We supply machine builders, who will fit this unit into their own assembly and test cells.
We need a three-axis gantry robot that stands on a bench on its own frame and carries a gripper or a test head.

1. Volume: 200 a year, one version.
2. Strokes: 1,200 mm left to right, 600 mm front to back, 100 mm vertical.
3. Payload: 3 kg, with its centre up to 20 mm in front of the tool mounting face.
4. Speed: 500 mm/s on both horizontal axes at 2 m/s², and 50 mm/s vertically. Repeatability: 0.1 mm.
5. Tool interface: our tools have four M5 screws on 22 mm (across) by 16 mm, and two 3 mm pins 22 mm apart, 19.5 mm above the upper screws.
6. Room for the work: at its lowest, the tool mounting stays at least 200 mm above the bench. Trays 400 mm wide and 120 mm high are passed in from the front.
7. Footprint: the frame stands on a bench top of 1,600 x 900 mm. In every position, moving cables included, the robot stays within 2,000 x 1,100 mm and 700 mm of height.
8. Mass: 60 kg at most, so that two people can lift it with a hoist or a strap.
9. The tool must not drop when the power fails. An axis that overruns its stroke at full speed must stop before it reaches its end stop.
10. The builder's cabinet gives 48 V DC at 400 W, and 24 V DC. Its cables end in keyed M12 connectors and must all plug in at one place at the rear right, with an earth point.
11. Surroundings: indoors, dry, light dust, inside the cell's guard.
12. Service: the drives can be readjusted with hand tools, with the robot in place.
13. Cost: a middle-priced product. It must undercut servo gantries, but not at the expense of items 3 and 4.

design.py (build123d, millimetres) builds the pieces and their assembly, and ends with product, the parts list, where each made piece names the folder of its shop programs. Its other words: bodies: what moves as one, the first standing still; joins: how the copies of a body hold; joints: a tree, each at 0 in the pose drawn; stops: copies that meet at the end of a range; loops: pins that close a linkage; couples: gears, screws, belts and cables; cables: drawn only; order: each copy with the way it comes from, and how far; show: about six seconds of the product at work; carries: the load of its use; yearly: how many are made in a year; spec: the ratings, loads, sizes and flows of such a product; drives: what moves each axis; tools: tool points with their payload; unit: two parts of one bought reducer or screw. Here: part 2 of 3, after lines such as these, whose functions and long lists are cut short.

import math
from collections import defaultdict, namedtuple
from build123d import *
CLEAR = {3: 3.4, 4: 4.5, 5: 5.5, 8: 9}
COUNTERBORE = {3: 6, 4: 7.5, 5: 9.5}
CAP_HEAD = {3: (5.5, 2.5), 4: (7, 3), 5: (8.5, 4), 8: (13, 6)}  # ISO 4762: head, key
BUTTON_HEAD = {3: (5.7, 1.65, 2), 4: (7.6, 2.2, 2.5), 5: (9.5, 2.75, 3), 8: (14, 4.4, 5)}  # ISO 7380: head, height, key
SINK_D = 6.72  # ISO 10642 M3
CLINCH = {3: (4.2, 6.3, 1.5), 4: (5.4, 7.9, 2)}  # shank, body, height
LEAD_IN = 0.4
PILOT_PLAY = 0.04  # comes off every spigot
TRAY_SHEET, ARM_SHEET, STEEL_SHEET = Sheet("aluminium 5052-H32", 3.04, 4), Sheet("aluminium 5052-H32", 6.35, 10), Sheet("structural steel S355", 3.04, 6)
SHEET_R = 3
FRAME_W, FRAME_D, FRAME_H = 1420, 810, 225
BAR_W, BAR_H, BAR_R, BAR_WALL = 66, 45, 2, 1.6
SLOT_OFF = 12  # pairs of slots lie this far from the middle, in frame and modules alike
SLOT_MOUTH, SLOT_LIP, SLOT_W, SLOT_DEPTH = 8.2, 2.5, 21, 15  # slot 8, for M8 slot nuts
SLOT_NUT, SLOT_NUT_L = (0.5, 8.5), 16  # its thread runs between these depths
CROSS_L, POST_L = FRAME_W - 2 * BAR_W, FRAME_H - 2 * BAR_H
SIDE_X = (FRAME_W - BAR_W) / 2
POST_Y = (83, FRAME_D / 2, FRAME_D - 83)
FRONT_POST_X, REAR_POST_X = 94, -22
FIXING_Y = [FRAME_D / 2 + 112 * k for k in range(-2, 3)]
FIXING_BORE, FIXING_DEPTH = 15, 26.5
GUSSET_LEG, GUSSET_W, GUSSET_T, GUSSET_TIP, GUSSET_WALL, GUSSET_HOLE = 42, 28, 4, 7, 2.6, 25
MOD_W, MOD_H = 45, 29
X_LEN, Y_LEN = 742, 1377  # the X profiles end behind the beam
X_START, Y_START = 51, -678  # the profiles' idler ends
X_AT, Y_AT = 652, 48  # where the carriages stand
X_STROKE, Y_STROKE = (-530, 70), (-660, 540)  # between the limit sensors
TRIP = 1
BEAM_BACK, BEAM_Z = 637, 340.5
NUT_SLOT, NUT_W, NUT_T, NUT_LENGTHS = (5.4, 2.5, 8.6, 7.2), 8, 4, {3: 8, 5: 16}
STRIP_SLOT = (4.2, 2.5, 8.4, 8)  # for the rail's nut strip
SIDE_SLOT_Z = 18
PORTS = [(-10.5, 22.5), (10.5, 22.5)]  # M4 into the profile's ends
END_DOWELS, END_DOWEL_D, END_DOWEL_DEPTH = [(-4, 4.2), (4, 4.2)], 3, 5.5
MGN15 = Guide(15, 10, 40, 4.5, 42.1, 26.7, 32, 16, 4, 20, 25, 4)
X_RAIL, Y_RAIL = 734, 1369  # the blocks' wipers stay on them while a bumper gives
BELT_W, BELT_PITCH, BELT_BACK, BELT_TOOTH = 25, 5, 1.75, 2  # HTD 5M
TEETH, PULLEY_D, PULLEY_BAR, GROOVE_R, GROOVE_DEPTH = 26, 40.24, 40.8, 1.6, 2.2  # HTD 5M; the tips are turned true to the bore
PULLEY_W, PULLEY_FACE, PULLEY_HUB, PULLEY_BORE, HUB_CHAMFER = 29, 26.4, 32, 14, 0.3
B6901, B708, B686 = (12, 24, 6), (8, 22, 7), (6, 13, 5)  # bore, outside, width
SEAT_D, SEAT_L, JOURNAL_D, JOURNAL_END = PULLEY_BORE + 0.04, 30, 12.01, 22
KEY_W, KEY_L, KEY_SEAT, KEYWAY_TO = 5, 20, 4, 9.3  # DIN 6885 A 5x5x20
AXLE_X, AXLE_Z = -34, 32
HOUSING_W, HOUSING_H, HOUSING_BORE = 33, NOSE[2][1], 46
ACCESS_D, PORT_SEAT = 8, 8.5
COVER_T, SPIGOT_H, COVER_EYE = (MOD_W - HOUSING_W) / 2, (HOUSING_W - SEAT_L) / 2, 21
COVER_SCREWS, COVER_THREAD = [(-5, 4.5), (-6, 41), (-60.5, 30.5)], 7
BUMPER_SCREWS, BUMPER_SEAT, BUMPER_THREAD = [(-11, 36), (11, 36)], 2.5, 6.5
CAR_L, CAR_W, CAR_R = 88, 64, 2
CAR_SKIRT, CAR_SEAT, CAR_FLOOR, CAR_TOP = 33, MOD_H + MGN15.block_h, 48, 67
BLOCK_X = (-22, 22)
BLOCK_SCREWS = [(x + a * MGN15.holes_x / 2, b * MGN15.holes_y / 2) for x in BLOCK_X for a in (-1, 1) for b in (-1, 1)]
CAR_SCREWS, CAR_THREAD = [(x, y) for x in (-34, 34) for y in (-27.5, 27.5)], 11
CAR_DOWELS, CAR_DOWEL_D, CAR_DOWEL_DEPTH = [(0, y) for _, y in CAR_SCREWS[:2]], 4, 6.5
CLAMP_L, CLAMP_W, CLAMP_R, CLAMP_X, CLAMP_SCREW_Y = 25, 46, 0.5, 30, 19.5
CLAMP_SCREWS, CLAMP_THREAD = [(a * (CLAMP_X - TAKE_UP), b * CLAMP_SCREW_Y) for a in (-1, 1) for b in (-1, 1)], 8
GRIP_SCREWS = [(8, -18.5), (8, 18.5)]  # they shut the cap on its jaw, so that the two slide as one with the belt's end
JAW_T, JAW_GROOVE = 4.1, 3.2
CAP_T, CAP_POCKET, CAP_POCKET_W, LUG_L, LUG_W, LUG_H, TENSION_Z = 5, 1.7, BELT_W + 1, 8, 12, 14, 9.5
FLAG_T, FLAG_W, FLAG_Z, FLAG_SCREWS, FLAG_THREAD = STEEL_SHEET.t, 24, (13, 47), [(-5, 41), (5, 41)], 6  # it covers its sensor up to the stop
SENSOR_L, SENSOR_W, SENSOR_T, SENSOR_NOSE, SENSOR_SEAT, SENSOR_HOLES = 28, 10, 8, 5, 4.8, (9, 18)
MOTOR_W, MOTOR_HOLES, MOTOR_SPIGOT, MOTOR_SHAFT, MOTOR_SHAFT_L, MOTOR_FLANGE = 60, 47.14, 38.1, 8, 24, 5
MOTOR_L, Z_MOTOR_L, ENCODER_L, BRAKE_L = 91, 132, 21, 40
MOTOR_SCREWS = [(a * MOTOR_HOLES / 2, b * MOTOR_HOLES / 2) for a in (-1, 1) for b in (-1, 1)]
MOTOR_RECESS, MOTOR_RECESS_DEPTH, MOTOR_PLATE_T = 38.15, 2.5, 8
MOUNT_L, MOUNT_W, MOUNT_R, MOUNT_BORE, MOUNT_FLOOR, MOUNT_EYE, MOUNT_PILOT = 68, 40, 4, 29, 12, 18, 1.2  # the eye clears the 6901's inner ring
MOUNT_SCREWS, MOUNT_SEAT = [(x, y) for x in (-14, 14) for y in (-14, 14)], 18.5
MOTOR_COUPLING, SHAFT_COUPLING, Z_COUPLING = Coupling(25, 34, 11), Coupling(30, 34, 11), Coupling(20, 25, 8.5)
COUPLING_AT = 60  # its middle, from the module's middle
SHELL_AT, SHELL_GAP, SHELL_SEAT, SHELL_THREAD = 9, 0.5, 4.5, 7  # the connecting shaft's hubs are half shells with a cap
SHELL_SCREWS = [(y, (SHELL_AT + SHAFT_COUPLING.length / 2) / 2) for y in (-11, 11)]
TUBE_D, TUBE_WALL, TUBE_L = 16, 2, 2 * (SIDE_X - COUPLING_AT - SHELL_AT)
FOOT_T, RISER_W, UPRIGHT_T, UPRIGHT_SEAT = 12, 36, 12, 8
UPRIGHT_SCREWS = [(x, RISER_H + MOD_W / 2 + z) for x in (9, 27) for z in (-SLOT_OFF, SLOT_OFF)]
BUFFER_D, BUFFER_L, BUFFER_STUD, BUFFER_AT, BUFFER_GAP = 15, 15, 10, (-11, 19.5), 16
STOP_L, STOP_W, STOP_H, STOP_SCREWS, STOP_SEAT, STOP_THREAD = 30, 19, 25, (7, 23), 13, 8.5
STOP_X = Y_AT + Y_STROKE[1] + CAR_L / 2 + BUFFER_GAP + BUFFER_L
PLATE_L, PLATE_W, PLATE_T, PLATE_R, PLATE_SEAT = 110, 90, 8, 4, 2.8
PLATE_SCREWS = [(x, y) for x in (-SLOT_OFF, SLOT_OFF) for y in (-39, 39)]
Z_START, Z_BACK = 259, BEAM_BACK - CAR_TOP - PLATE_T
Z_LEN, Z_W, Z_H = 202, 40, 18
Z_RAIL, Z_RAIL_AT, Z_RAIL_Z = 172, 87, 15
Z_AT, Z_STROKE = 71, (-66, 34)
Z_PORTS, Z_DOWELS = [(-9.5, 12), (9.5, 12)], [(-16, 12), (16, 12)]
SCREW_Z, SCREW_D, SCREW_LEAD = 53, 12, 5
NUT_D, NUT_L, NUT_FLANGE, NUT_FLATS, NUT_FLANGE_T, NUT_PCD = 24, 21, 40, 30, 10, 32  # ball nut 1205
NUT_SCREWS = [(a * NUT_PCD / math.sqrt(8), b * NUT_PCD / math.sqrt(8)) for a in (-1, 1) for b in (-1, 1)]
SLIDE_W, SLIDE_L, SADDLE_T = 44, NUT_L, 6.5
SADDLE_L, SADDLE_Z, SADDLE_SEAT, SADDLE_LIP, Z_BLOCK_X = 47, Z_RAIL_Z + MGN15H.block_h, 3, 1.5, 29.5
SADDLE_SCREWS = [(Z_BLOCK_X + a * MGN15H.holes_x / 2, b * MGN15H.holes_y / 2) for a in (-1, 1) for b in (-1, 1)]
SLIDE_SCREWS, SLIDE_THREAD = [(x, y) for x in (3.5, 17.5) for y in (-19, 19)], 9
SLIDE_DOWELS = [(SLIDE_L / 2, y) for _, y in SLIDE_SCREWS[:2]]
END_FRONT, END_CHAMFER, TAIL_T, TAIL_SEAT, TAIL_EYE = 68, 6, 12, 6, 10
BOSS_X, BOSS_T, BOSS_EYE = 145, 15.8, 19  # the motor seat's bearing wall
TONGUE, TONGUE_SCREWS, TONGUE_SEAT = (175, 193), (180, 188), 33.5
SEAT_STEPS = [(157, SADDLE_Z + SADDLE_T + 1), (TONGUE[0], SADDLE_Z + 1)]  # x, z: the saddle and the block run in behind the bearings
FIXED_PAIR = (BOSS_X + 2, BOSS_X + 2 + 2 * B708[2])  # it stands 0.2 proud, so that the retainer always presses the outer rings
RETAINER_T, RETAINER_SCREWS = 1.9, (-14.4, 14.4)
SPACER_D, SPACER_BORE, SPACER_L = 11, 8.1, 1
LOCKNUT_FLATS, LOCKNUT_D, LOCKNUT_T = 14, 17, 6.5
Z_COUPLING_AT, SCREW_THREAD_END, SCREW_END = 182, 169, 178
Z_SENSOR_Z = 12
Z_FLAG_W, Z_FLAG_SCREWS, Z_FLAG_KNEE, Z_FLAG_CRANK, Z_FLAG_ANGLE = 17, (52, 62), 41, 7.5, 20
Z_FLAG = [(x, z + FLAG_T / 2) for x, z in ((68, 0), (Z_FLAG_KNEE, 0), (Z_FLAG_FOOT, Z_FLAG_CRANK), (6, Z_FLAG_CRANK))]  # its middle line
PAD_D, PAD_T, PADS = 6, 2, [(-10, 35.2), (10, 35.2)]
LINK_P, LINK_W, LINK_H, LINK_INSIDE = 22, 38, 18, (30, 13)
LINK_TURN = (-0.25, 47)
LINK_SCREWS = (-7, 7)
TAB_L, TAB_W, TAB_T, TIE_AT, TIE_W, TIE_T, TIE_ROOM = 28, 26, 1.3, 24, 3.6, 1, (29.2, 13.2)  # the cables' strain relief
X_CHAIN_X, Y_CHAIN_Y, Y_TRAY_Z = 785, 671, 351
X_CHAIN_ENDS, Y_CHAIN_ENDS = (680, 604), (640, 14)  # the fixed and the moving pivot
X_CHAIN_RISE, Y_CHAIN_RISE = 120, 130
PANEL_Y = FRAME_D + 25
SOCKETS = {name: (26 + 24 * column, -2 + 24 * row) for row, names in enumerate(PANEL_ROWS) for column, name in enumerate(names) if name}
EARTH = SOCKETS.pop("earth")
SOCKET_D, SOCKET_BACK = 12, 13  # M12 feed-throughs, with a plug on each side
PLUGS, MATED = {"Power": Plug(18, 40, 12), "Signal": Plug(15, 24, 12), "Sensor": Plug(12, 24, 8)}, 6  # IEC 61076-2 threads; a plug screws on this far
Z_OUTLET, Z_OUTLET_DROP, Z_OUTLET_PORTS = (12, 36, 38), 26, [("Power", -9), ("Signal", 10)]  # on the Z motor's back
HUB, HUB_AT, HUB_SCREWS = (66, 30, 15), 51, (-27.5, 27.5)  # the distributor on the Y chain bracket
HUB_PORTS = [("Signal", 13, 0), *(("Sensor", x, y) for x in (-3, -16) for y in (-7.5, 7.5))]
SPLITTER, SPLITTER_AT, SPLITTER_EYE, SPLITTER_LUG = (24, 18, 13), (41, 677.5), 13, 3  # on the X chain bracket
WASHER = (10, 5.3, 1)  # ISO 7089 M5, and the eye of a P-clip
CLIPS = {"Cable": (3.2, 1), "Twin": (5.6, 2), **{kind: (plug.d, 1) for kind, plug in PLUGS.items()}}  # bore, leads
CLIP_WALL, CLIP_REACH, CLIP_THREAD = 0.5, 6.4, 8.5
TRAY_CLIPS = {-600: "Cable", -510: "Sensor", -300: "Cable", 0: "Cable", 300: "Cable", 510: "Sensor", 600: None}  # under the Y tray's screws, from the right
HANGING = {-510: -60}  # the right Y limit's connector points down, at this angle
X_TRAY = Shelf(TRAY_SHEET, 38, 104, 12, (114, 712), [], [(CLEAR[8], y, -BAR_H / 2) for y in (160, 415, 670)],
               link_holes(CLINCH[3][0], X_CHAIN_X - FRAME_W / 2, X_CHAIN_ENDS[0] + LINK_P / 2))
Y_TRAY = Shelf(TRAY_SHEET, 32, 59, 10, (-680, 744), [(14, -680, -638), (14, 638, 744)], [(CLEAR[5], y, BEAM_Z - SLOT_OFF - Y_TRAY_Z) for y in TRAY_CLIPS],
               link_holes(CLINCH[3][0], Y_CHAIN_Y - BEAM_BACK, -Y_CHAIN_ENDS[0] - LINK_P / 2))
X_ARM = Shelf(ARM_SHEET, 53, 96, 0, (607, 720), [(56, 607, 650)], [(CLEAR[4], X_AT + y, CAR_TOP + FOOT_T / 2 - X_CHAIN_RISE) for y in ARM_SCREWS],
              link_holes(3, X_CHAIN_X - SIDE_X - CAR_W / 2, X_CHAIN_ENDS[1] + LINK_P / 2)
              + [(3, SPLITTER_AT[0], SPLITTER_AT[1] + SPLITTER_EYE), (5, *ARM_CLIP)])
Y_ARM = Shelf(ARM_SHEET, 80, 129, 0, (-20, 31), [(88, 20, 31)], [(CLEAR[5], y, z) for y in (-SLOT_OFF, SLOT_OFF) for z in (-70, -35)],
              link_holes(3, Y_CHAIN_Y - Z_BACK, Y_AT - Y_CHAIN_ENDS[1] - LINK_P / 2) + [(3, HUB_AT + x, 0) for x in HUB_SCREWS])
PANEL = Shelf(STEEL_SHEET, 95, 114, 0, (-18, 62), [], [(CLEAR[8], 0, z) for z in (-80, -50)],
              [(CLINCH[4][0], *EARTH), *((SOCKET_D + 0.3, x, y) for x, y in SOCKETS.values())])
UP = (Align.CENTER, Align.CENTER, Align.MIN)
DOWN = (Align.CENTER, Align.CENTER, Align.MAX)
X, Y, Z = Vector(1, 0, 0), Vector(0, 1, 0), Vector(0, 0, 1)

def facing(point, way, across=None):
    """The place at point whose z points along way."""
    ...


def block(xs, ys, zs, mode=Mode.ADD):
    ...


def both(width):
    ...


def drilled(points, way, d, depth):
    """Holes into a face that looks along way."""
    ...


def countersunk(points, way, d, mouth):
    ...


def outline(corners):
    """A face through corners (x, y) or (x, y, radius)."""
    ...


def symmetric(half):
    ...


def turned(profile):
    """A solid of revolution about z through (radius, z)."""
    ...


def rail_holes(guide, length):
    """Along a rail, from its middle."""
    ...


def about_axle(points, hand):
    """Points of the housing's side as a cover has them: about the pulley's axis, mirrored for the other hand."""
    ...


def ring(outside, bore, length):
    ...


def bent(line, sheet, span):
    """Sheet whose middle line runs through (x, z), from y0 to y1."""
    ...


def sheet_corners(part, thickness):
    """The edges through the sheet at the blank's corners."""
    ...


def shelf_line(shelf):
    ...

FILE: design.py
def bent_shelf(shelf):
    with BuildPart() as part:
        add(bent(shelf_line(shelf), shelf.sheet, shelf.span))
        for x, *ys in shelf.notches:
            block((0, x), ys, (-shelf.drop, 0), Mode.SUBTRACT)
        fillet(sheet_corners(part, shelf.sheet.t), SHEET_R)
        for d, y, z in shelf.flange_holes:
            drilled([(shelf.sheet.t, y, z)], X, d, shelf.sheet.t)
        for d, x, y in shelf.floor_holes:
            drilled([(x, y, 0)], Z, d, shelf.sheet.t)
    return part.part


def make_x_tray():
    return bent_shelf(X_TRAY)


def make_y_tray():
    return bent_shelf(Y_TRAY)


def make_x_chain_bracket():
    return bent_shelf(X_ARM)


def make_y_chain_bracket():
    return bent_shelf(Y_ARM)


def make_connector_panel():
    return bent_shelf(PANEL)


def make_flag():
    with BuildPart() as part:
        block(both(FLAG_W), FLAG_Z, (0, FLAG_T))
        fillet(part.edges().filter_by(Axis.Z), SHEET_R)
        drilled([(x, y, FLAG_T) for x, y in FLAG_SCREWS], Z, CLEAR[3], FLAG_T)
    return part.part


def make_z_flag():
    with BuildPart() as part:
        add(bent(Z_FLAG, STEEL_SHEET, both(Z_FLAG_W)))
        fillet(sheet_corners(part, FLAG_T), SHEET_R)
        drilled([(x, 0, FLAG_T) for x in Z_FLAG_SCREWS], Z, CLEAR[3], FLAG_T)
    return part.part


# ================================================================ bought parts
def socket_screw(m, length, head, key, depth):
    """head: (radius, z) from the shank up to the top face's rim."""
    top = head[-1][1]
    with BuildPart() as part:
        add(turned([(0, -length), (m / 2 - 0.3, -length), (m / 2, 0.3 - length), *head, (0, top)]))
        with BuildSketch(Plane.XY.offset(top)):
            RegularPolygon(key / 2, 6, major_radius=False)
        extrude(amount=-depth, mode=Mode.SUBTRACT)
    return part.part


def make_cap_screw(m, length):
    d, key = CAP_HEAD[m]
    return socket_screw(m, length, [(m / 2, 0), (d / 2, 0), (d / 2, 0.9 * m), (0.45 * d, m)], key, 0.55 * m)


def make_button_screw(m, length):
    d, high, key = BUTTON_HEAD[m]
    return socket_screw(m, length, [(m / 2, 0), (d / 2, 0), (d / 2, 0.15 * high), (0.42 * d, 0.5 * high), (0.23 * d, high)], key, 0.6 * high)


def make_countersunk_screw(length):
    return socket_screw(3, length, [(1.5, 1.5 - SINK_D / 2), (SINK_D / 2, 0)], 2, 1.3)


def make_slot_nut():
    """It lies under the lips of a slot 8 whose face is z = 0. Its leaf spring, drawn as the slot's floor bends it, keeps it where it is set."""
    root, tip, leaf = 5, 13, 0.4
    with BuildPart() as part:
        block(both(SLOT_NUT_L), both(19.5), (-SLOT_NUT[1], -SLOT_LIP))
        chamfer(part.edges().filter_by(Axis.X).group_by(Axis.Z)[0], 3)
        block(both(SLOT_NUT_L), both(8), (-SLOT_LIP, -SLOT_NUT[0]))
        drilled([(0, 0, 0)], Z, 8, SLOT_DEPTH)
        with BuildSketch(Plane.XZ):
            add(outline([(root, -SLOT_NUT[1]), (tip - 2, -SLOT_DEPTH), (tip, -SLOT_DEPTH), (tip, leaf - SLOT_DEPTH),
                         (tip - 1.8, leaf - SLOT_DEPTH), (root + 0.6, -SLOT_NUT[1])]))
        extrude(amount=3, both=True)
    return part.part


def make_module_nut(m, length):
    """For the modules' slots. Its spring ball, drawn as the slot's floor presses it in, keeps it where it is set."""
    with BuildPart() as part:
        block(both(length), both(NUT_W), (-NUT_SLOT[1] - NUT_T, -NUT_SLOT[1]))
        drilled([(0, 0, 0)], Z, m, NUT_SLOT[3])
        with Locations(((m + length) / 4, 0, 1 - NUT_SLOT[3])):
            Sphere(1)
    return part.part


def make_hex_nut(m, flats, thickness):
    with BuildPart() as part:
        with BuildSketch():
            RegularPolygon(flats / 2, 6, major_radius=False)
            Circle(m / 2, mode=Mode.SUBTRACT)
        extrude(amount=thickness)
    return part.part


def make_locknut():
    """Square, with the socket of the set screw that locks it through a brass pad."""
    with BuildPart() as part:
        with BuildSketch():
            Rectangle(LOCKNUT_FLATS, LOCKNUT_FLATS)
            Circle(LOCKNUT_D / 2, mode=Mode.INTERSECT)
            Circle(B708[0] / 2, mode=Mode.SUBTRACT)
        extrude(amount=LOCKNUT_T)
        drilled([(0, LOCKNUT_FLATS / 2, LOCKNUT_T / 2)], Y, 1.7, 1.5)
    return part.part


def make_clinch_nut(m):
    shank, body, high = CLINCH[m]
    return turned([(m / 2, -0.9), (shank / 2, -0.9), (shank / 2, 0), (body / 2, 0), (body / 2, high), (m / 2, high)])


def make_dowel(d, length):
    return turned([(0, 0), (d / 2 - 0.2, 0), (d / 2, 0.5), (d / 2, length - 0.5), (d / 2 - 0.2, length), (0, length)])


def make_key():
    with BuildPart() as part:
        with BuildSketch(Plane.YZ.offset(KEY_SEAT)):
            SlotOverall(KEY_L, KEY_W, rotation=90)
        extrude(amount=KEY_W)
    return part.part


def make_inner_ring(bore, outside, width):
    return ring(bore + 0.32 * (outside - bore), bore, width)


def make_outer_ring(bore, outside, width):
    """With its balls and both seals."""
    inside, rim = bore / 2 + 0.16 * (outside - bore) + 0.04, outside / 2 - 0.14 * (outside - bore)
    return turned([(inside, 0.3), (rim, 0.3), (rim, 0), (outside / 2, 0), (outside / 2, width), (rim, width), (rim, width - 0.3), (inside, width - 0.3)])


def make_pad():
    return turned([(0, 0), (PAD_D / 2, 0), (PAD_D / 2, -PAD_T, 0.5), (0, -PAD_T)])


def make_buffer():
    return turned([(0, -BUFFER_STUD), (2, -BUFFER_STUD), (2, 0), (BUFFER_D / 2, 0), (BUFFER_D / 2, BUFFER_L, 1), (0, BUFFER_L)])


def rail_section(guide, play=0.0):
    side, race = guide.w / 2 + play, guide.h - 2.6
    return outline(symmetric([(side, 0), (side, race - 1.2), (side - 1.2, race), (side, race + 1.2), (side, guide.h + play)]))


def make_rail(guide, length):
    with BuildPart() as part:
        extrude(Plane.YZ * rail_section(guide), length / 2, both=True)
        holes = [(x, 0, guide.h) for x in rail_holes(guide, length)]
        drilled(holes, Z, 3.5, guide.h)
        drilled(holes, Z, COUNTERBORE[3], guide.sink)
    return part.part


def block_holes(guide):
    return [(x, y, guide.block_h) for x in both(guide.holes_x) for y in both(guide.holes_y)]


def make_ball_block(guide):
    """A steel body between two return caps with wipers."""
    with BuildPart() as part:
        block(both(guide.body_l), both(guide.block_w), (guide.gap, guide.block_h))
        block(both(guide.block_l), both(guide.block_w - 1), (guide.gap, guide.block_h - 0.5))
        extrude(Plane.YZ * rail_section(guide, 0.04), guide.block_l, both=True, mode=Mode.SUBTRACT)
        drilled(block_holes(guide), Z, 3, guide.thread)
    return part.part


def make_belt(length):
    """It runs about pulleys at the origin and at x = span."""
    span, land = length - 2 * AXLE_X, PULLEY_D / 2
    run = [Location((span - BELT_PITCH * k, 0)) for k in range(span // BELT_PITCH)] + [Rot(Z=360 * k / TEETH) for k in range(TEETH // 2)]
    tooth = [(1.45, land + 0.05), (0.65, land - BELT_TOOTH), (-0.65, land - BELT_TOOTH), (-1.45, land + 0.05)]
    half = [(at * Pos(x, y)).position for at in run for x, y in tooth]
    with BuildPart() as part:
        with BuildSketch():
            with Locations((span / 2, 0)):
                SlotCenterToCenter(span, PULLEY_D + 2 * BELT_BACK)
            Polygon(*half, *(X * span - p for p in half), align=None, mode=Mode.SUBTRACT)
        extrude(amount=BELT_W, clean=False)
    return part.part


def receptacles(ports):
    """Threaded noses for plugs, at (kind, place)."""
    for kind, at in ports:
        with Locations(at):
            Cylinder(PLUGS[kind].m / 2, MATED, align=UP)


MOTOR_RECEPTACLES = [(kind, facing((MOTOR_W / 2 + Z_OUTLET[0], y, Z_MOTOR_L - Z_OUTLET_DROP), X)) for kind, y in Z_OUTLET_PORTS]
HUB_RECEPTACLES = [(kind, Pos(x, y, HUB[2])) for kind, x, y in HUB_PORTS]


def make_motor_case(length, seams, box, ports=()):
    """The face is z = 0 and the shaft points down. Seams part the bells, the stack, the brake and the encoder's cap."""
    with BuildPart() as part:
        with BuildSketch():
            RectangleRounded(MOTOR_W, MOTOR_W, MOUNT_R)
        extrude(amount=MOTOR_FLANGE)
        with BuildSketch():
            Rectangle(MOTOR_W, MOTOR_W)
            with GridLocations(MOTOR_HOLES + 10, MOTOR_HOLES + 10, 2, 2):
                RectangleRounded(20, 20, 5, mode=Mode.SUBTRACT)
        extrude(amount=length)
        chamfer(part.edges().group_by(Axis.Z)[-1], 1)
        with BuildSketch(*(Plane.XY.offset(z) for z in seams)):
            Rectangle(MOTOR_W + 1, MOTOR_W + 1)
            Rectangle(MOTOR_W - 1, MOTOR_W - 1, mode=Mode.SUBTRACT)
        extrude(amount=-0.6, mode=Mode.SUBTRACT)
        Cylinder(MOTOR_SPIGOT / 2, 1.6, align=DOWN)
        block((MOTOR_W / 2, MOTOR_W / 2 + box[0]), both(box[1]), (length - box[2], length - 2))
        receptacles(ports)
        drilled([(x, y, MOTOR_FLANGE) for x, y in MOTOR_SCREWS], Z, CLEAR[4], MOTOR_FLANGE)
        add(rotor(0.05), mode=Mode.SUBTRACT)
    return part.part


def rotor(play):
    shaft, core = MOTOR_SHAFT / 2 + play, 18 + play
    return turned([(0, -MOTOR_SHAFT_L), (shaft - LEAD_IN, -MOTOR_SHAFT_L), (shaft, LEAD_IN - MOTOR_SHAFT_L), (shaft, 12 - play), (core, 12 - play),
                   (core, 58 + play), (shaft, 58 + play), (shaft, 82 + play), (0, 82 + play)])


def make_motor_rotor():
    return rotor(0)


def coupling_jaws(size, count):
    with BuildSketch() as jaws:
        with PolarLocations(0, count):
            Polygon((0, 0), (size.d, -0.45 * size.d), (size.d, 0.45 * size.d), align=None)
        Circle(size.d / 2, mode=Mode.INTERSECT)
        Circle(0.28 * size.d, mode=Mode.SUBTRACT)
    return jaws.sketch


def make_coupling_hub(size, bore):
    """A slit clamp hub with its screw, above the coupling's middle at z = 0."""
    gap = size.length / 2 - size.hub
    screw = [((bore + size.d) / 4, size.d / 2, gap + size.hub / 2)]
    with BuildPart() as part:
        add(turned([(bore / 2, gap), (size.d / 2, gap), (size.d / 2, size.length / 2, 0.5), (bore / 2 + LEAD_IN, size.length / 2), (bore / 2, size.length / 2 - LEAD_IN)]))
        extrude(Pos(Z=gap) * Rot(Z=45) * coupling_jaws(size, 2), 1 - 2 * gap)
        block((0, size.d), both(1), (gap, size.length), Mode.SUBTRACT)
        drilled(screw, Y, 5, size.d / 2 - 4)
        with Locations(facing(Vector(screw[0]) - Y * size.d / 2, Y)):
            Cylinder(1.5, 4)
    return part.part


def make_shell_hub():
    """Half of its bore is open toward +x, so that the connecting shaft is laid in from above."""
    size = SHAFT_COUPLING
    gap = size.length / 2 - size.hub
    with BuildPart() as part:
        with Locations((0, 0, gap)):
            add(ring(size.d, TUBE_D, size.hub))
        extrude(Pos(Z=gap) * Rot(Z=45) * coupling_jaws(size, 2), 1 - 2 * gap)
        block((0, size.d), both(size.d), (SHELL_AT - SHELL_GAP, size.length), Mode.SUBTRACT)
        drilled([(0, y, z) for y, z in SHELL_SCREWS], X, 3, SHELL_THREAD)
    return part.part


def make_shell_cap():
    size = SHAFT_COUPLING
    with BuildPart() as part:
        with Locations((0, 0, SHELL_AT)):
            add(ring(size.d, TUBE_D, size.length / 2 - SHELL_AT))
        block((-size.d, SHELL_GAP), both(size.d), (0, size.length), Mode.SUBTRACT)
        screws = [(size.d / 2, y, z) for y, z in SHELL_SCREWS]
        drilled(screws, X, CLEAR[3], size.d / 2)
        drilled(screws, X, COUNTERBORE[3], size.d / 2 - SHELL_SEAT)
    return part.part


def make_spider(size):
    with BuildPart() as part:
        with BuildSketch():
            Circle(size.d / 2 - 0.2)
            add(coupling_jaws(size, 4), rotation=45, mode=Mode.SUBTRACT)
        extrude(amount=size.length / 2 - size.hub, both=True)
    return part.part


def make_ball_screw():
    """Rolled 12 x 5, with the journals of a 686 (k5) and a pair of 708A, and M8 x 1 for the locknut."""
    steps = [(B686[0] + 0.004, -TAIL_SEAT, -0.5), (8, -0.5, 1), (SCREW_D, 1, BOSS_X), (SPACER_D, BOSS_X, FIXED_PAIR[0]),
             (B708[0], FIXED_PAIR[0], SCREW_THREAD_END), (6, SCREW_THREAD_END, SCREW_END)]
    turn = Edge.make_helix(SCREW_LEAD, SCREW_LEAD, SCREW_D / 2 + 0.3)
    groove = Solid.sweep(Face(Wire.make_circle(1.3, Plane(turn @ 0, z_dir=Y))), turn, is_frenet=True)
    with BuildPart() as part:
        add(turned([(0, -TAIL_SEAT), *((d / 2, z) for d, *ends in steps for z in ends), (0, SCREW_END)]))
        with Locations(*((0, 0, z) for z in range(3, BOSS_X - SCREW_LEAD - 2, SCREW_LEAD))):
            add(groove, mode=Mode.SUBTRACT)
    return part.part


def make_ball_nut():
    with BuildPart() as part:
        Cylinder(NUT_FLANGE / 2, NUT_FLANGE_T, align=UP)
        Box(NUT_FLANGE + 1, NUT_FLATS, NUT_FLANGE_T, align=UP, mode=Mode.INTERSECT)
        Cylinder((NUT_D - PILOT_PLAY) / 2, NUT_L, align=DOWN)
        drilled([(0, 0, NUT_FLANGE_T)], Z, SCREW_D + 0.1, NUT_L + NUT_FLANGE_T)
        drilled([(x, y, NUT_FLANGE_T) for x, y in NUT_SCREWS + [(x, 0) for x in both(NUT_PCD)]], Z, CLEAR[4], NUT_FLANGE_T)
    return part.part


def make_chain_link(mount=0):
    """Eyes at x = 0, pins a pitch on; it bends toward +z. An end link keeps only the bar on the side mount, with screw holes and a tie tab."""
    # The inner bar unclips, so that cables are laid in; it is drawn in one with the link
    high, (wide, clear) = LINK_H / 2, LINK_INSIDE
    stop = high * math.tan(math.radians(-LINK_TURN[0] / 2))
    side = outline([(stop, -high), (LINK_P - stop, -high), (LINK_P - 0.05, 0), (LINK_P - 4, high), (4, high), (0.05, 0)])
    cheek = (LINK_W - wide) / 4
    with BuildPart() as part:
        with BuildSketch(Plane.XZ):
            add(side)
            with Locations((0, -mount * high)):
                Rectangle(3 * LINK_P, clear + abs(mount) * LINK_H, mode=Mode.SUBTRACT)
        extrude(amount=wide / 2)
        with BuildSketch(Plane.XZ.offset(wide / 2)):
            add(side)
            with Locations((0, 0), (LINK_P, 0)):
                Circle(high + 0.2, mode=Mode.SUBTRACT)
        extrude(amount=2 * cheek)
        for start, boss, relief in ((wide / 2, LINK_P, 0), (wide / 2 + cheek, 0, LINK_P)):
            with BuildSketch(Plane.XZ.offset(start + 0.1)):
                add(side)
                with Locations((boss, 0)):
                    Circle(high - 0.1)
                with Locations((relief, 0)):
                    Circle(high + 0.2, mode=Mode.SUBTRACT)
                Circle(2.6, mode=Mode.SUBTRACT)
            extrude(amount=cheek - 0.1)
        with Locations(facing((LINK_P, -wide / 2 - cheek, 0), -Y)):
            Cylinder(2.5, cheek - 0.2, align=UP)
        mirror(about=Plane.XZ)
        if mount:
            block((LINK_P / 2, LINK_P / 2 + mount * TAB_L), both(TAB_W), (mount * clear / 2, mount * (clear / 2 + TAB_T)))
            screws = [(LINK_P / 2, y, mount * clear / 2) for y in LINK_SCREWS]
            drilled(screws, -mount * Z, CLEAR[3], high)
            countersunk(screws, -mount * Z, CLEAR[3], SINK_D)
    return part.part


def make_cable_tie():
    """It goes round a tab that lies on z = 0 and the cables above it."""
    wide, high = TIE_ROOM
    with BuildPart() as part:
        with BuildSketch(Plane.YZ):
            with Locations((0, high / 2)):
                RectangleRounded(wide + 2 * TIE_T, high + 2 * TIE_T, 2 * TIE_T)
                RectangleRounded(wide, high, TIE_T, mode=Mode.SUBTRACT)
        extrude(amount=TIE_W / 2, both=True)
        block(both(6), both(5), (high, high + 4))
    return part.part


def clip_axis(kind, k=0):
    """Where a P-clip holds its lead number k, which runs along x."""
    bore = CLIPS[kind][0]
    return Pos(0, -CLIP_REACH - bore / 2, CLIP_WALL + (k + 0.5) * bore)


def make_clip(kind):
    bore, leads = CLIPS[kind]
    _, y, z = clip_axis(kind, (leads - 1) / 2).position
    with BuildPart() as part:
        block(both(WASHER[0]), (y, WASHER[0] / 2), (0, WASHER[2]))
        for d, mode in ((bore + 2 * CLIP_WALL, Mode.ADD), (bore, Mode.SUBTRACT)):
            with BuildSketch(Plane.YZ):
                with Locations((y, z)):
                    if leads > 1:
                        SlotCenterToCenter((leads - 1) * bore, d, rotation=90)
                    else:
                        Circle(d / 2)
            extrude(amount=WASHER[0] / 2, both=True, mode=mode)
        drilled([(0, 0, WASHER[2])], Z, *WASHER[1:])
    return part.part


def make_sensor():
    """Its sensing spot lies over the origin; the lead leaves toward +x."""
    with BuildPart() as part:
        block((-SENSOR_NOSE, SENSOR_L - SENSOR_NOSE), both(SENSOR_W), (0, SENSOR_T))
        fillet(part.edges().filter_by(Axis.Z), 1)
        holes = [(x, 0, SENSOR_T) for x in SENSOR_HOLES]
        drilled(holes, Z, CLEAR[3], SENSOR_T)
        drilled(holes, Z, COUNTERBORE[3], SENSOR_T - SENSOR_SEAT)
    return part.part


def make_socket():
    with BuildPart() as part:
        add(turned([(0, -SOCKET_BACK), (SOCKET_D / 2, -SOCKET_BACK), (SOCKET_D / 2, 0), (8, 0), (8, 2), (6, 2), (6, 11), (4.5, 11), (4.5, 3), (0, 3)]))
        block((3.5, 5), both(1.5), (3, 10))  # the key
    return part.part


def make_plug(d, length, m):
    """A keyed round connector with a strain relief and a coupling nut; its lead enters at the origin."""
    # The inserts of all connectors, with their pins, and all keys but the feed-throughs' are left out
    r = d / 2
    return turned([(0, 0), (0.5 * r, 0), (0.8 * r, 0.2 * length), (0.8 * r, 0.4 * length), (r, 0.4 * length), (r, 0.8 * length),
                   (m / 2 + 1, 0.8 * length), (m / 2 + 1, length), (m / 2, length), (m / 2, length - MATED), (0, length - MATED)])


def make_coupler(d, length, m):
    """The plug's mate on a cable's end."""
    return turned([(0, 0), (d / 4, 0), (d / 2, 0.2 * length), (d / 2, length - MATED), (m / 2, length - MATED), (m / 2, length), (0, length)])


def make_distributor():
    with BuildPart() as part:
        with BuildSketch():
            RectangleRounded(*HUB[:2], 3)
        extrude(amount=HUB[2])
        receptacles(HUB_RECEPTACLES)
        drilled([(x, 0, HUB[2]) for x in HUB_SCREWS], Z, CLEAR[3], HUB[2])
    return part.part


def make_splitter():
    """It is moulded on the trunk cable, where the two branches to the Y limits leave."""
    with BuildPart() as part:
        with BuildSketch():
            RectangleRounded(*SPLITTER[:2], 1)
        extrude(amount=SPLITTER[2])
        with BuildSketch():
            with Locations((0, SPLITTER_EYE / 2)):
                SlotCenterToCenter(SPLITTER_EYE, 8, rotation=90)
        extrude(amount=SPLITTER_LUG)
        drilled([(0, SPLITTER_EYE, SPLITTER_LUG)], Z, CLEAR[3], SPLITTER_LUG)
    return part.part


# ================================================================ places, bodies and the order of assembly
PLACES, BODIES = defaultdict(list), defaultdict(list, frame=[])
JOINS, HINGES, COUPLES, LOOPS = [], [], [], []


def place(piece, body, at):
    """One more copy of a piece; gives its name."""
    PLACES[piece].append(at)
    BODIES[body].append(f"{piece}-{len(PLACES[piece])}")
    return BODIES[body][-1]


def along(at, way=Z):
    """A direction of the place at, in the product's frame."""
    return (at * Pos(way)).position - at.position


def put(steps, names, way, travel=80):
    steps.append({"put": names, "from": list(way), "travel": travel})
    return names[0]


def fit(steps, piece, body, places, way=Z, travel=80):
    """Copies that come in one step along their own direction way; gives the first one's name."""
    places = places if isinstance(places, list) else [places]
    return put(steps, [place(piece, body, at) for at in places], along(places[0], way), travel)


def fit_group(steps, name, group, way, travel=80):
    steps.append({"group": name, "steps": group})
    put(steps, ["@" + name], way, travel)


def fit_bearing(steps, kind, shaft, housing, at, way=Z):
    rings = [place(f"{kind} inner ring", shaft, at), place(f"{kind} outer ring", housing, at)]
    return put(steps, rings, along(at, way))


def fit_coupling(steps, kind, body, at, shaft):
    """It slides down at's z onto shaft; gives the hub that is still free."""
    hubs = [place(f"{kind} coupling hub A", body, at * Rot(Y=180)), place(f"{kind} coupling hub B", body, at)]
    put(steps, [*hubs, place(f"{kind} coupling spider", body, at)], along(at))
    JOINS.append([hubs[0], shaft, "clamp"])
    return hubs[1]


def fit_motor(steps, kind, body, shaft, at, hub):
    parts = [place(f"{kind} case", body, at), place(f"{kind} rotor", shaft, at)]
    put(steps, parts, along(at))
    fit(steps, "Cap screw M4x12", body, [at * Pos(x, y, MOTOR_FLANGE) for x, y in MOTOR_SCREWS], travel=150)
    JOINS.append([hub, parts[1], "clamp"])


def fit_sensors(steps, body, places):
    fit(steps, "Limit sensor", body, places, travel=30)
    fit(steps, "Cap screw M3x10", body, [at * Pos(x, 0, SENSOR_SEAT) for at in places for x in SENSOR_HOLES], travel=30)


def fit_plug(steps, kind, body, at):
    """A plug, screwed on to the nose that stands on at; gives the place where its lead leaves it, along z."""
    back = at * Pos(Z=PLUGS[kind].length)
    fit(steps, f"{kind} plug", body, back * Rot(X=180), -Z, 10)
    return back


def fit_clip(steps, kind, body, at, way=X):
    """A P-clip; if it holds a coupler with its plug, the coupler looks along way."""
    if kind not in PLUGS:
        return fit(steps, f"{kind} clip", body, at, travel=20)
    group, coupler = [], at * clip_axis(kind) * facing(-way * PLUGS[kind].length / 2, way)
    clip = fit(group, f"{kind} clip", body, at)
    JOINS.append([clip, fit(group, f"{kind} coupler", body, coupler), "clamp"])
    fit_plug(group, kind, body, coupler * Pos(Z=PLUGS[kind].length - MATED))
    fit_group(steps, f"{clip} with connector", group, along(at), 20)
    return clip


def fit_shelf(steps, piece, shelf, body, at, screw, under=()):
    """A tray, chain bracket or panel with its clinch nuts, screwed on by its flange; under each head: a P-clip (kind, turn), or None for a washer."""
    group = []
    sheet = fit(group, piece, body, at)
    for m, (shank, _, _) in CLINCH.items():
        for d, x, y in shelf.floor_holes:
            if d == shank:
                JOINS.append([fit(group, f"Clinch nut M{m}", body, at * facing((x, y, -shelf.sheet.t), -Z)), sheet, "press"])
    fit_group(steps, piece, group, along(at, X), 40)
    holes = [hole * Pos(Z=shelf.sheet.t) for hole in flange_places(shelf, at)]
    for clip, hole in zip(under, holes):
        if clip:
            fit_clip(steps, clip[0], body, hole * Rot(Z=clip[1]))
        else:
            fit(steps, "Washer M5", body, hole, travel=30)
    fit(steps, screw, body, [hole * Pos(Z=WASHER[2] * bool(under)) for hole in holes], travel=30)


def flange_places(shelf, at, slot=Y):
    return [at * facing((0, y, z), X, slot) for _, y, z in shelf.flange_holes]


def hinge(name, on, at, **more):
    HINGES.append({"name": name, "type": "hinge", "on": on, "moves": name, "at": list(at.position), "axis": list(along(at)), **more})

def fit_end(steps, body, spindle, end, shaft_piece, side):
    """An end housing with its pulley; a driven shaft's stub points along side. Gives the pulley's and the shaft's name."""
    fit(steps, "Dowel 3x10", body, [end * facing((5, y, z), -X) for y, z in END_DOWELS])
    group = []
    housing = fit(group, "End housing", body, end)
    fit(group, "Bumper", body, end, X)
    fit(group, "Countersunk screw M3x8", body, [end * facing((BUMPER_SEAT, y, z), X) for y, z in BUMPER_SCREWS])
    fit_group(steps, f"{housing} with bumper", group, along(end, -X))
    fit(steps, "Cap screw M4x20", body, [end * facing((-PORT_SEAT, y, z), -X) for y, z in PORTS])
    axle, group = end * facing((AXLE_X, 0, AXLE_Z), side * Y, X), []
    shaft = fit(group, shaft_piece, spindle, axle)
    if shaft_piece != "Idler axle":
        fit(group, "Key", spindle, axle, X)
    pulley = fit(group, "Pulley", spindle, axle)
    JOINS.append([pulley, shaft, "press"])
    for way in (Z, -Z):
        JOINS.append([fit(group, "Pulley flange", spindle, axle * facing(way * PULLEY_FACE / 2, way)), pulley, "press"])
        JOINS.append([fit_bearing(group, "Pulley bearing", spindle, body, axle * facing(way * SEAT_L / 2, way)), shaft, "press"])
    fit_group(steps, f"{pulley} on its shaft", group, along(axle), 100)
    return pulley, shaft


def fit_covers(steps, body, end, motor_side=0):
    for side, hand in ((-1, "Right"), (1, "Left")):
        at = end * facing((AXLE_X, side * HOUSING_W / 2, AXLE_Z), side * Y, -side * X)
        fit(steps, f"{hand} motor cover" if side == motor_side else f"{hand} cover", body, at)
        fit(steps, "Countersunk screw M3x12", body, [at * Pos(x, y, COVER_T) for x, y in about_axle(COVER_SCREWS, -side)])


Module = namedtuple("Module", "steps pulley shaft carriage belt")


def belt_module(name, at, length, car, body, moving, spindle, shaft_piece, side, motor, nuts, sensors):
    """A belt module, built aside. name starts with its axis; car is the carriage's place; nuts lie in its back slots."""
    # The long screw draws the clamps together until the belt has 200 N, and the four in the slots lock them.
    # The belt is tensioned in place; to change it, the Z slide (four screws) or the beam (eight) comes off the second clamp.
    steps, axis, middle = [], name[0], at * Pos(length / 2, 0, MOD_H)
    fit(steps, f"{axis} profile", body, at)
    fit(steps, f"{axis} nut strip", body, middle * Pos(Z=-STRIP_SLOT[1]), X, length)
    put(steps, [place("Slot nut M5", body, nut) for nut in nuts], along(at, X), length)
    if sensors:
        put(steps, [place("Slot nut M3", body, s * Pos(x, 0)) for s in sensors for x in SENSOR_HOLES], along(at, X), length)
    fit(steps, f"{axis} rail", body, middle)
    holes = rail_holes(MGN15, {"X": X_RAIL, "Y": Y_RAIL}[axis])
    fit(steps, "Cap screw M3x12", body, [middle * Pos(x, 0, MGN15.h - MGN15.sink) for x in holes], travel=30)
    fit(steps, "Ball block", moving, [car * Pos(x, 0, MOD_H) for x in BLOCK_X], X, length)
    carriage = fit(steps, "Carriage", moving, car)
    fit(steps, "Countersunk screw M3x6", moving, [car * Pos(x, y, CAR_FLOOR) for x, y in BLOCK_SCREWS])
    jaws = [car * Rot(Z=turn) * Pos(CLAMP_X, 0, CAR_FLOOR) for turn in (0, 180)]
    fit(steps, "Clamp jaw", moving, jaws)
    far = at * Pos(length, 0) * Rot(Z=180)
    idler, _ = fit_end(steps, body, f"{name} idler", at, "Idler axle", 1)
    fit_covers(steps, body, at)
    pulley, shaft = fit_end(steps, body, spindle, far, shaft_piece, side)
    fit_covers(steps, body, far, side * motor)
    belt = place(f"{axis} belt", body, at * facing((AXLE_X, BELT_W / 2, AXLE_Z), -Y, X))
    steps.append({"put": [belt], "in_place": "threaded"})
    for cap, jaw in zip(("Anchor cap", "Tension cap"), jaws):
        fit(steps, cap, moving, jaw * Pos(Z=JAW_T))
    fit(steps, "Countersunk screw M3x8", moving, [jaw * Pos(x, y, JAW_T + CAP_T) for jaw in jaws for x, y in GRIP_SCREWS])
    fit(steps, "Cap screw M4x50", moving, jaws[1] * facing((LUG_L - CLAMP_L / 2, 0, JAW_T + TENSION_Z), X), travel=55)
    fit(steps, "Cap screw M4x16", moving, [car * Pos(x, y, CAR_FLOOR + JAW_T + CAP_T) for x, y in CLAMP_SCREWS])
    if sensors:
        fit_sensors(steps, body, sensors)
        flag = car * facing((0, -CAR_W / 2, 0), -Y, X)
        fit(steps, "Flag", moving, flag)
        fit(steps, "Button screw M3x8", moving, [flag * Pos(x, y, FLAG_T) for x, y in FLAG_SCREWS])
    hinge(f"{name} idler", body, at * facing((AXLE_X, 0, AXLE_Z), Y))
    COUPLES.append({"follows": f"{name} idler", "drive": spindle, "between": [idler, pulley], "belt": belt})
    return Module(steps, pulley, shaft, carriage, belt)


def fit_belt_drive(module, axis, body, at):
    """Coupling, mount and motor along at's z, from the drive pulley's middle; gives the motor's place."""
    spindle, mount = f"{axis} drive", at * Pos(Z=MOD_W / 2)
    fit(module.steps, "Motor mount", body, mount)
    fit(module.steps, "Cap screw M4x25", body, [mount * Pos(x, y, MOUNT_SEAT) for x, y in MOUNT_SCREWS])
    hub = fit_coupling(module.steps, "Motor", spindle, at * Pos(Z=COUPLING_AT) * Rot(Z=180), module.shaft)
    fit_motor(module.steps, "Belt motor", body, spindle, mount * Pos(Z=MOUNT_L), hub)
    COUPLES.insert(0, {"follows": spindle, "drive": axis, "ratio": 360 / (TEETH * BELT_PITCH), "between": [module.pulley, module.carriage], "belt": module.belt})
    return mount * Pos(Z=MOUNT_L)


# ---------------------------------------------------------------- main places
X_FRAMES = {side: facing((side * SIDE_X, X_START, FRAME_H), Z, Y) for side in (-1, 1)}
Y_FRAME = facing((Y_START, BEAM_BACK, BEAM_Z), -Y, X)
Z_FRAME = facing((Y_AT, Z_BACK, Z_START), -Y, Z)
X_TRAY_AT = Pos(FRAME_W / 2, 0, FRAME_H)
Y_TRAY_AT = facing((0, BEAM_BACK, Y_TRAY_Z), Z, Y)
X_ARM_AT = Pos(SIDE_X + CAR_W / 2, 0, FRAME_H + X_CHAIN_RISE)
Y_ARM_AT = facing((Y_AT, Z_BACK, Y_TRAY_Z + Y_CHAIN_RISE), Z, Y)
PANEL_AT = facing((FRAME_W / 2, PANEL_Y, FRAME_H - BAR_H / 2), Y, X)


def limits(travel, flag):
    """Where the two sensing spots lie, from the flag's middle as drawn."""
    return travel[0] - flag / 2 - TRIP, travel[1] + flag / 2 + TRIP


X_SENSORS = [X_FRAMES[1] * facing((X_AT - X_START + end, -MOD_W / 2, SIDE_SLOT_Z), -Y, X) for end in limits(X_STROKE, FLAG_W)]
Y_SENSORS = [Y_FRAME * facing((Y_AT - Y_START + end, -MOD_W / 2, SIDE_SLOT_Z), -Y, way) for end, way in zip(limits(Y_STROKE, FLAG_W), (X, -X))]
Z_SENSOR_X = [Z_AT + SLIDE_L / 2 + end for end in limits(Z_STROKE, Z_FLAG_W)]
Z_SENSORS = [Z_FRAME * facing((x, -Z_W / 2, Z_SENSOR_Z), -Y, X) for x in Z_SENSOR_X]

# ---------------------------------------------------------------- the frame: members by name, and gussets as (corner, leg, leg, member, member)
MEMBERS, GUSSETS = {}, []
SIDES, TIERS = (("left", -1), ("right", 1)), (("lower", BAR_H / 2, 1), ("upper", FRAME_H - BAR_H / 2, -1))
for end, y, inward, post_x in (("front", BAR_W / 2, 1, FRONT_POST_X), ("rear", FRAME_D - BAR_W / 2, -1, REAR_POST_X)):
    MEMBERS[f"{end} post"] = ("Post", facing((post_x, y, BAR_H), Z, Y))
    for tier, z, up in TIERS:
        MEMBERS[f"{tier} {end}"] = ("Cross member", facing((-CROSS_L / 2, y, z), X, Y))
        GUSSETS.append(((post_x + inward * up * BAR_H / 2, y - SLOT_OFF, z + up * BAR_H / 2), inward * up * X, up * Z, f"{tier} {end}", f"{end} post"))
        GUSSETS += [((side * CROSS_L / 2, y + inward * BAR_W / 2, z), -side * X, inward * Y, f"{tier} {end}", f"{tier} {hand}") for hand, side in SIDES]
for hand, side in SIDES:
    for tier, z, up in TIERS:
        MEMBERS[f"{tier} {hand}"] = (f"{tier.title()} side", facing((side * SIDE_X, FRAME_D * (side < 0), z), side * Y, -side * X))
        for k, y in enumerate(POST_Y):
            MEMBERS[f"{hand} post {k + 1}"] = ("Post", Pos(side * SIDE_X, y, BAR_H))
            way = 1 if k == 2 or (k, tier, hand) == (1, "upper", "right") else -1  # those behind a post
            GUSSETS.append(((side * (SIDE_X + SLOT_OFF), y + way * BAR_H / 2, z + up * BAR_H / 2), way * Y, up * Z, f"{tier} {hand}", f"{hand} post {k + 1}"))
SLOT_NUTS = defaultdict(list, {"upper right": flange_places(X_TRAY, X_TRAY_AT)})
for corner, a, b, first, second in GUSSETS:
    SLOT_NUTS[first].append(facing(Vector(corner) + a * GUSSET_HOLE, b, a))
    SLOT_NUTS[second].append(facing(Vector(corner) + b * GUSSET_HOLE, a, b))


def fit_gusset(steps, corner, a, b):
    """A gusset, with the screw of its leg along a."""
    fit(steps, "Gusset", "frame", facing(corner, a + b, a - b), travel=40)
    bolt_leg(steps, corner, a, b)


def bolt_leg(steps, corner, leg, way):
    fit(steps, "Cap screw M8x16", "frame", facing(Vector(corner) + leg * GUSSET_HOLE + way * GUSSET_T, way), travel=60)


def member(name):
    """A frame member, built aside with its slot nuts, its end caps and the gussets for its posts."""
    steps, (piece, at) = [], MEMBERS[name]
    bar = fit(steps, piece, "frame", at)
    length = {"Post": POST_L, "Cross member": CROSS_L}.get(piece, FRAME_D)
    put(steps, [place("Slot nut M8", "frame", nut) for nut in SLOT_NUTS[name]], along(at), length)
    if name == "upper right":
        put(steps, [place("Earthing slot nut", "frame", nut) for nut in flange_places(PANEL, PANEL_AT, Z)], along(at), length)
    for corner, a, b, first, second in GUSSETS:
        if first == name and "post" in second:
            fit_gusset(steps, corner, a, b)
    if piece.endswith("side"):
        for cap in (at, at * facing((0, 0, FRAME_D), -Z, -X)):
            JOINS.append([fit(steps, "End cap", "frame", cap, -Z), bar, "press"])
    return steps


def erect(name, steps):
    """A member is lowered into its place and at once bolted to all that stands already."""
    fit_group(ORDER, name, steps, Z, 200)
    STANDING.add(name)
    for corner, a, b, first, second in GUSSETS:
        if name in (first, second) and {first, second} <= STANDING:
            if "post" not in second:
                fit_gusset(ORDER, corner, a, b)
            bolt_leg(ORDER, corner, b, a)


ORDER, STANDING = [], set()
for name in ["lower left", "lower front", "lower rear", "lower right", *(m for m in MEMBERS if "post" in m)]:
    erect(name, member(name))

# ---------------------------------------------------------------- X: each module is screwed to its side member from below, then both go onto the posts
# The right module is the datum. The left one is swept parallel to it within 0.1 before its screws, reached between the tiers, get their torque.
X_MODULES, X_AXLE = {}, Pos(X_LEN - AXLE_X, 0, AXLE_Z)
for hand, side in SIDES:
    fixings = [facing((side * SIDE_X + x, y, FRAME_H), -Z, Y) for x in both(2 * SLOT_OFF) for y in FIXING_Y]
    module = X_MODULES[hand] = belt_module(f"X {hand}", X_FRAMES[side], X_LEN, X_FRAMES[side] * Pos(X_AT - X_START, 0), "frame", "beam", "X drive",
                                           "Through shaft" if side > 0 else "Drive shaft", 1, side > 0, fixings, X_SENSORS if side > 0 else [])
    fit_group(module.steps, f"{hand} side member", member(f"upper {hand}"), -Z)
    fit(module.steps, "Cap screw M5x25", "frame", [at * Pos(Z=BAR_H - FIXING_DEPTH) for at in fixings], travel=60)
X_MOTOR_AT = fit_belt_drive(X_MODULES["right"], "X", "frame", X_FRAMES[1] * X_AXLE * facing((0, 0, 0), -Y, -X))
hinge("X drive", "frame", X_FRAMES[1] * X_AXLE * facing((0, 0, 0), Y))
hubs = [fit_coupling(X_MODULES[hand].steps, "Shaft", "X drive", X_FRAMES[side] * X_AXLE * facing(side * Y * COUPLING_AT, side * Y, Z), X_MODULES[hand].shaft)
        for hand, side in SIDES]
erect("upper left", X_MODULES["left"].steps)
for name in ("upper front", "upper rear"):
    erect(name, member(name))
erect("upper right", X_MODULES["right"].steps)
tube = fit(ORDER, "Connecting shaft", "X drive", facing((-TUBE_L / 2, X_START + X_LEN - AXLE_X, FRAME_H + AXLE_Z), X, Z), X)
for hub, at in zip(hubs, PLACES["Shaft coupling hub B"]):
    fit(ORDER, "Shaft coupling cap", "X drive", at, X)
    fit(ORDER, "Cap screw M3x10", "X drive", [at * facing((SHELL_SEAT, y, z), X) for y, z in SHELL_SCREWS])
    JOINS.append([hub, tube, "clamp"])
fit_shelf(ORDER, "X tray", X_TRAY, "frame", X_TRAY_AT, "Button screw M8x12")
fit_shelf(ORDER, "Connector panel", PANEL, "frame", PANEL_AT, "Button screw M8x12")
for kind, motor in (("Motor", True), ("Signal", False)):
    fit(ORDER, f"{kind} socket", "frame", [PANEL_AT * Pos(at) for name, at in SOCKETS.items() if ("motor" in name) == motor], travel=30)
fit(ORDER, "Socket nut", "frame", [PANEL_AT * facing((x, y, -PANEL.sheet.t), -Z) for x, y in SOCKETS.values()], travel=30)
fit(ORDER, "Earth screw", "frame", PANEL_AT * Pos(*EARTH), travel=30)

# ---------------------------------------------------------------- Y
uprights = [facing((side * (SIDE_X - x), BEAM_BACK, FRAME_H + CAR_TOP + z), Y, X) for side in (-1, 1) for x, z in UPRIGHT_SCREWS]
for hand, side in SIDES:
    top, pinned = Pos(side * SIDE_X, X_AT, FRAME_H + CAR_TOP), []
    fit(pinned, f"{hand.title()} beam bracket", "beam", top)
    fit(pinned, "Dowel 4x12", "beam", [top * Pos(y, x, -6) for x, y in CAR_DOWELS], -Z)
    fit_group(ORDER, f"{hand} beam bracket with dowels", pinned, Z)
    fit(ORDER, "Cap screw M5x20", "beam", [top * Pos(y, x, FOOT_T) for x, y in CAR_SCREWS])
stop = Pos(STOP_X, X_AT - CAR_L / 2, FRAME_H + CAR_TOP)
fit(ORDER, "Y stop", "beam", stop, -Y)
fit(ORDER, "Cap screw M4x20", "beam", [stop * facing((x, -STOP_SEAT, FOOT_T / 2), -Y) for x in STOP_SCREWS])
fit(ORDER, "Buffer", "beam", stop * facing((0, *BUFFER_AT), -X))
Y_CAR = Y_FRAME * Pos(Y_AT - Y_START, 0)
Y_MODULE = belt_module("Y", Y_FRAME, Y_LEN, Y_CAR, "beam", "head", "Y drive", "Drive shaft", -1, True, uprights + flange_places(Y_TRAY, Y_TRAY_AT), Y_SENSORS)
Y_AXLE = Y_FRAME * facing((Y_LEN - AXLE_X, 0, AXLE_Z), Y, X)
Y_MOTOR_AT = fit_belt_drive(Y_MODULE, "Y", "beam", Y_AXLE)
hinge("Y drive", "beam", Y_AXLE)
fit_group(ORDER, "Y module", Y_MODULE.steps, Z, 120)
fit(ORDER, "Cap screw M5x14", "beam", [at * Pos(Z=UPRIGHT_SEAT) for at in uprights], travel=40)
fit_shelf(ORDER, "Y tray", Y_TRAY, "beam", Y_TRAY_AT, "Button screw M5x10", [kind and (kind, HANGING.get(y, 0)) for y, kind in TRAY_CLIPS.items()])
fit_shelf(ORDER, "X chain bracket", X_ARM, "beam", X_ARM_AT, "Cap screw M4x12")


# ---------------------------------------------------------------- Z
def on_screw(x):
    return Z_FRAME * facing((x, 0, SCREW_Z), X, Y)


def with_pads(piece, x, way):
    """An end of the slide, built aside with the two pads on its face at x, which looks along way."""
    steps = []
    end = fit(steps, piece, "head", Z_FRAME)
    for y, z in PADS:
        JOINS.append([fit(steps, "Stop pad", "head", Z_FRAME * facing((x, y, z), -way), -Z), end, "glue"])
    return steps


Z_CAR, Z_MOTOR_AT = Z_FRAME * Pos(Z_AT, 0), on_screw(Z_LEN + MOTOR_PLATE_T) * Rot(Z=-90)
plate, rail, slide, mover = Y_CAR * Pos(Z=CAR_TOP), Z_FRAME * Pos(Z_RAIL_AT, 0, Z_RAIL_Z), [], []
plate_nuts = [plate * facing((x, y, PLATE_T), -Z, Y) for x, y in PLATE_SCREWS]
fit(slide, "Z profile", "head", Z_FRAME)
fit(slide, "Z nut strip", "head", Z_FRAME * Pos(Z_LEN / 2, 0, Z_RAIL_Z - STRIP_SLOT[1]), X, Z_LEN)
put(slide, [place("Slot nut M5", "head", nut) for nut in plate_nuts + flange_places(Y_ARM, Y_ARM_AT, Z)], Z, Z_LEN)
fit(slide, "Z rail", "head", rail)
fit(slide, "Cap screw M3x12", "head", [rail * Pos(x, 0, MGN15.h - MGN15.sink) for x in rail_holes(MGN15, Z_RAIL)])
fit_group(slide, "motor seat with pads", with_pads("Z motor seat", SEAT_STEPS[0][0], -X), -Y)
fit(slide, "Cap screw M3x25", "head", [Z_FRAME * Pos(x, 0, TONGUE_SEAT) for x in TONGUE_SCREWS])
fit(slide, "Cap screw M4x20", "head", [Z_FRAME * facing((Z_LEN + MOTOR_PLATE_T, y, z), X) for y, z in Z_PORTS])
fit(mover, "Z ball block", "tool", Z_CAR * Pos(Z_BLOCK_X, 0, Z_RAIL_Z))
fit(mover, "Z saddle", "tool", Z_CAR * Pos(Z=SADDLE_Z))
fit(mover, "Cap screw M3x6", "tool", [Z_CAR * Pos(x, y, SADDLE_Z + SADDLE_SEAT) for x, y in SADDLE_SCREWS])
fit(mover, "Dowel 3x10", "tool", [Z_CAR * Pos(x, y, SADDLE_Z + SADDLE_T - 5) for x, y in SLIDE_DOWELS])
fit(mover, "Z carriage", "tool", Z_CAR)
fit(mover, "Cap screw M3x16", "tool", [Z_CAR * facing((x, y, SADDLE_Z - SADDLE_LIP), -Z) for x, y in SLIDE_SCREWS])
put(mover, [place("Ball nut", "tool", on_screw(Z_AT + SLIDE_L)), place("Ball screw", "Z screw", on_screw(0))], Z, 120)
fit(mover, "Cap screw M4x16", "tool", [on_screw(Z_AT + SLIDE_L + NUT_FLANGE_T) * Pos(x, y) for x, y in NUT_SCREWS])
fit_group(slide, "Z carriage with screw", mover, -Z, 200)
for k in range(2):
    fit_bearing(slide, "Fixed bearing", "Z screw", "head", on_screw(FIXED_PAIR[0] + k * B708[2]))
fit(slide, "Bearing retainer", "head", on_screw(FIXED_PAIR[1]))
fit(slide, "Cap screw M3x8", "head", [on_screw(FIXED_PAIR[1] + RETAINER_T) * Pos(x, 0) for x in RETAINER_SCREWS])
fit(slide, "Bearing spacer", "Z screw", on_screw(FIXED_PAIR[1]))
fit(slide, "Locknut", "Z screw", on_screw(FIXED_PAIR[1] + SPACER_L))
JOINS.append([fit_bearing(slide, "Tail bearing", "Z screw", "head", on_screw(-0.5 - B686[2]), -Z), "Ball screw-1", "press"])
fit(slide, "Dowel 3x10", "head", [Z_FRAME * facing((5, y, z), -X) for y, z in Z_DOWELS])
fit_group(slide, "tail plate with pads", with_pads("Z tail plate", 0, X), -Z)
fit(slide, "Cap screw M4x20", "head", [Z_FRAME * facing((-MOTOR_PLATE_T, y, z), -X) for y, z in Z_PORTS])
hub = fit_coupling(slide, "Z", "Z screw", on_screw(Z_COUPLING_AT), "Ball screw-1")
fit_motor(slide, "Z motor", "head", "Z screw", Z_MOTOR_AT, hub)
fit_sensors(slide, "head", Z_SENSORS)
fit(slide, "Dowel 4x20", "head", [plate * Pos(x, y, -6) for x, y in CAR_DOWELS], -Z)
fit(slide, "Z adapter plate", "head", plate, -Z)
fit(slide, "Cap screw M5x14", "head", [nut * Pos(Z=PLATE_T) for nut in plate_nuts])
fit_group(ORDER, "Z slide", slide, -Y)
fit(ORDER, "Cap screw M5x12", "head", [plate * Pos(x, y, PLATE_SEAT) for x, y in CAR_SCREWS], travel=100)
flag = Z_CAR * facing((SLIDE_L / 2, -SLIDE_W / 2, 0), -Y, Z)
fit(ORDER, "Z flag", "tool", flag)
fit(ORDER, "Button screw M3x8", "tool", [flag * Pos(x, 0, FLAG_T) for x in Z_FLAG_SCREWS])
fit_shelf(ORDER, "Y chain bracket", Y_ARM, "head", Y_ARM_AT, "Cap screw M5x14", [None] * 4)

# ---------------------------------------------------------------- drag chains: x runs from the fixed pivot toward the bend
# reach, rise: the moving pivot; span: pivots that share the bend; sag: degrees at each pivot of the upper run; lying: links that never leave the tray
Chain = namedtuple("Chain", "name at links reach rise span sag lying fixed moving")
X_CHAIN = Chain("X", facing((X_CHAIN_X, X_CHAIN_ENDS[0], FRAME_H + LINK_H / 2), Z, -Y), 42, X_CHAIN_ENDS[0] - X_CHAIN_ENDS[1], X_CHAIN_RISE, 3.8, 0.6, 18, "frame", "beam")
Y_CHAIN = Chain("Y", facing((Y_CHAIN_ENDS[0], Y_CHAIN_Y, Y_TRAY_Z + LINK_H / 2), Z, -X), 85, Y_CHAIN_ENDS[0] - Y_CHAIN_ENDS[1], Y_CHAIN_RISE, 4.8, 0.35, 40, "beam", "head")


def pivots(turns):
    """(x, z, heading) of each pivot, the moving one last."""
    x, z, heading, found = 0, 0, 0, []
    for turn in turns:
        heading += turn
        found.append((x, z, heading))
        x, z = x + LINK_P * math.cos(math.radians(heading)), z + LINK_P * math.sin(math.radians(heading))
    return found + [(x, z, 180)]


def chain_turns(chain, travel=0.0):
    """The angle at each pivot when the axis stands at travel: the bend rolls on until the last pivot meets its bracket."""
    bend, wrap = chain.links / 2, 170
    for _ in range(60):
        past = [min(max(k + 1 - bend - chain.span, 0), 1) for k in range(chain.links)]
        turns = [wrap / chain.span * (min(max(k + 1 - bend, 0), 1) - p) + chain.sag * p for k, p in enumerate(past)]
        x, z, _ = pivots(turns)[-1]
        bend += (chain.reach - travel - x) / (2 * LINK_P)
        wrap += math.degrees((z - chain.rise) / (chain.links * LINK_P))
    return turns


def fit_chain(chain):
    """Gives (body, place) of each link, from the fixed end."""
    turns, ties = chain_turns(chain), []
    places = [chain.at * Pos(x, 0, z) * Rot(Y=-heading) for x, z, heading in [(-LINK_P, 0, 0), *pivots(turns)]]
    bodies = [chain.fixed] * (chain.lying + 1) + [f"{chain.name} link {k}" for k in range(chain.lying, chain.links)] + [chain.moving]
    for piece, k, mount in (("Chain fixed end", 0, -1), ("Chain moving end", -1, 1)):
        fit(ORDER, piece, bodies[k], places[k], -mount * Z, 30)
        fit(ORDER, "Countersunk screw M3x8", bodies[k], [places[k] * facing((LINK_P / 2, y, mount * LINK_INSIDE[1] / 2), -mount * Z) for y in LINK_SCREWS], travel=30)
        ties.append(place("Cable tie", bodies[k], places[k] * facing((LINK_P / 2 + mount * TIE_AT, 0, mount * (LINK_INSIDE[1] / 2 + TAB_T)), -mount * Z, X)))
    for k, turn in enumerate(turns):
        ORDER.append({"put": [place("Chain link", bodies[k + 1], places[k + 1])], "in_place": "opened"})
        if k >= chain.lying:
            back = LINK_TURN[0] if k > chain.lying else 0  # the tray keeps the first one from bending back
            hinge(bodies[k + 1], bodies[k], places[k + 1] * facing((0, 0, 0), -Y), range=[back - turn, LINK_TURN[1] - turn], limp=True)
    ORDER.append({"put": ties, "in_place": "tied"})
    LOOPS.append({"between": bodies[-2:], "at": list(places[-1].position), "axis": list(along(chain.at, Y))})
    return list(zip(bodies, places))


X_LINKS, Y_LINKS = fit_chain(X_CHAIN), fit_chain(Y_CHAIN)

CABLES = []


def lead(body, corners, d):
    """Points with directions along straights from corner to corner, joined by bends of 3.5 diameters' radius."""
    corners = [Vector(c) for c in corners]
    ways = [(b - a).normalized() for a, b in zip(corners, corners[1:])]
    points = [(corners[0], ways[0])]
    for corner, before, after in zip(corners[1:], ways, ways[1:]):
        cut = max(3.5 * d * math.tan(math.radians(before.get_angle(after)) / 2), 1)
        points += [(corner - before * cut, before), (corner + after * cut, after)]
    return [[body, list(p), list(way)] for p, way in points + [(corners[-1], ways[-1])]]
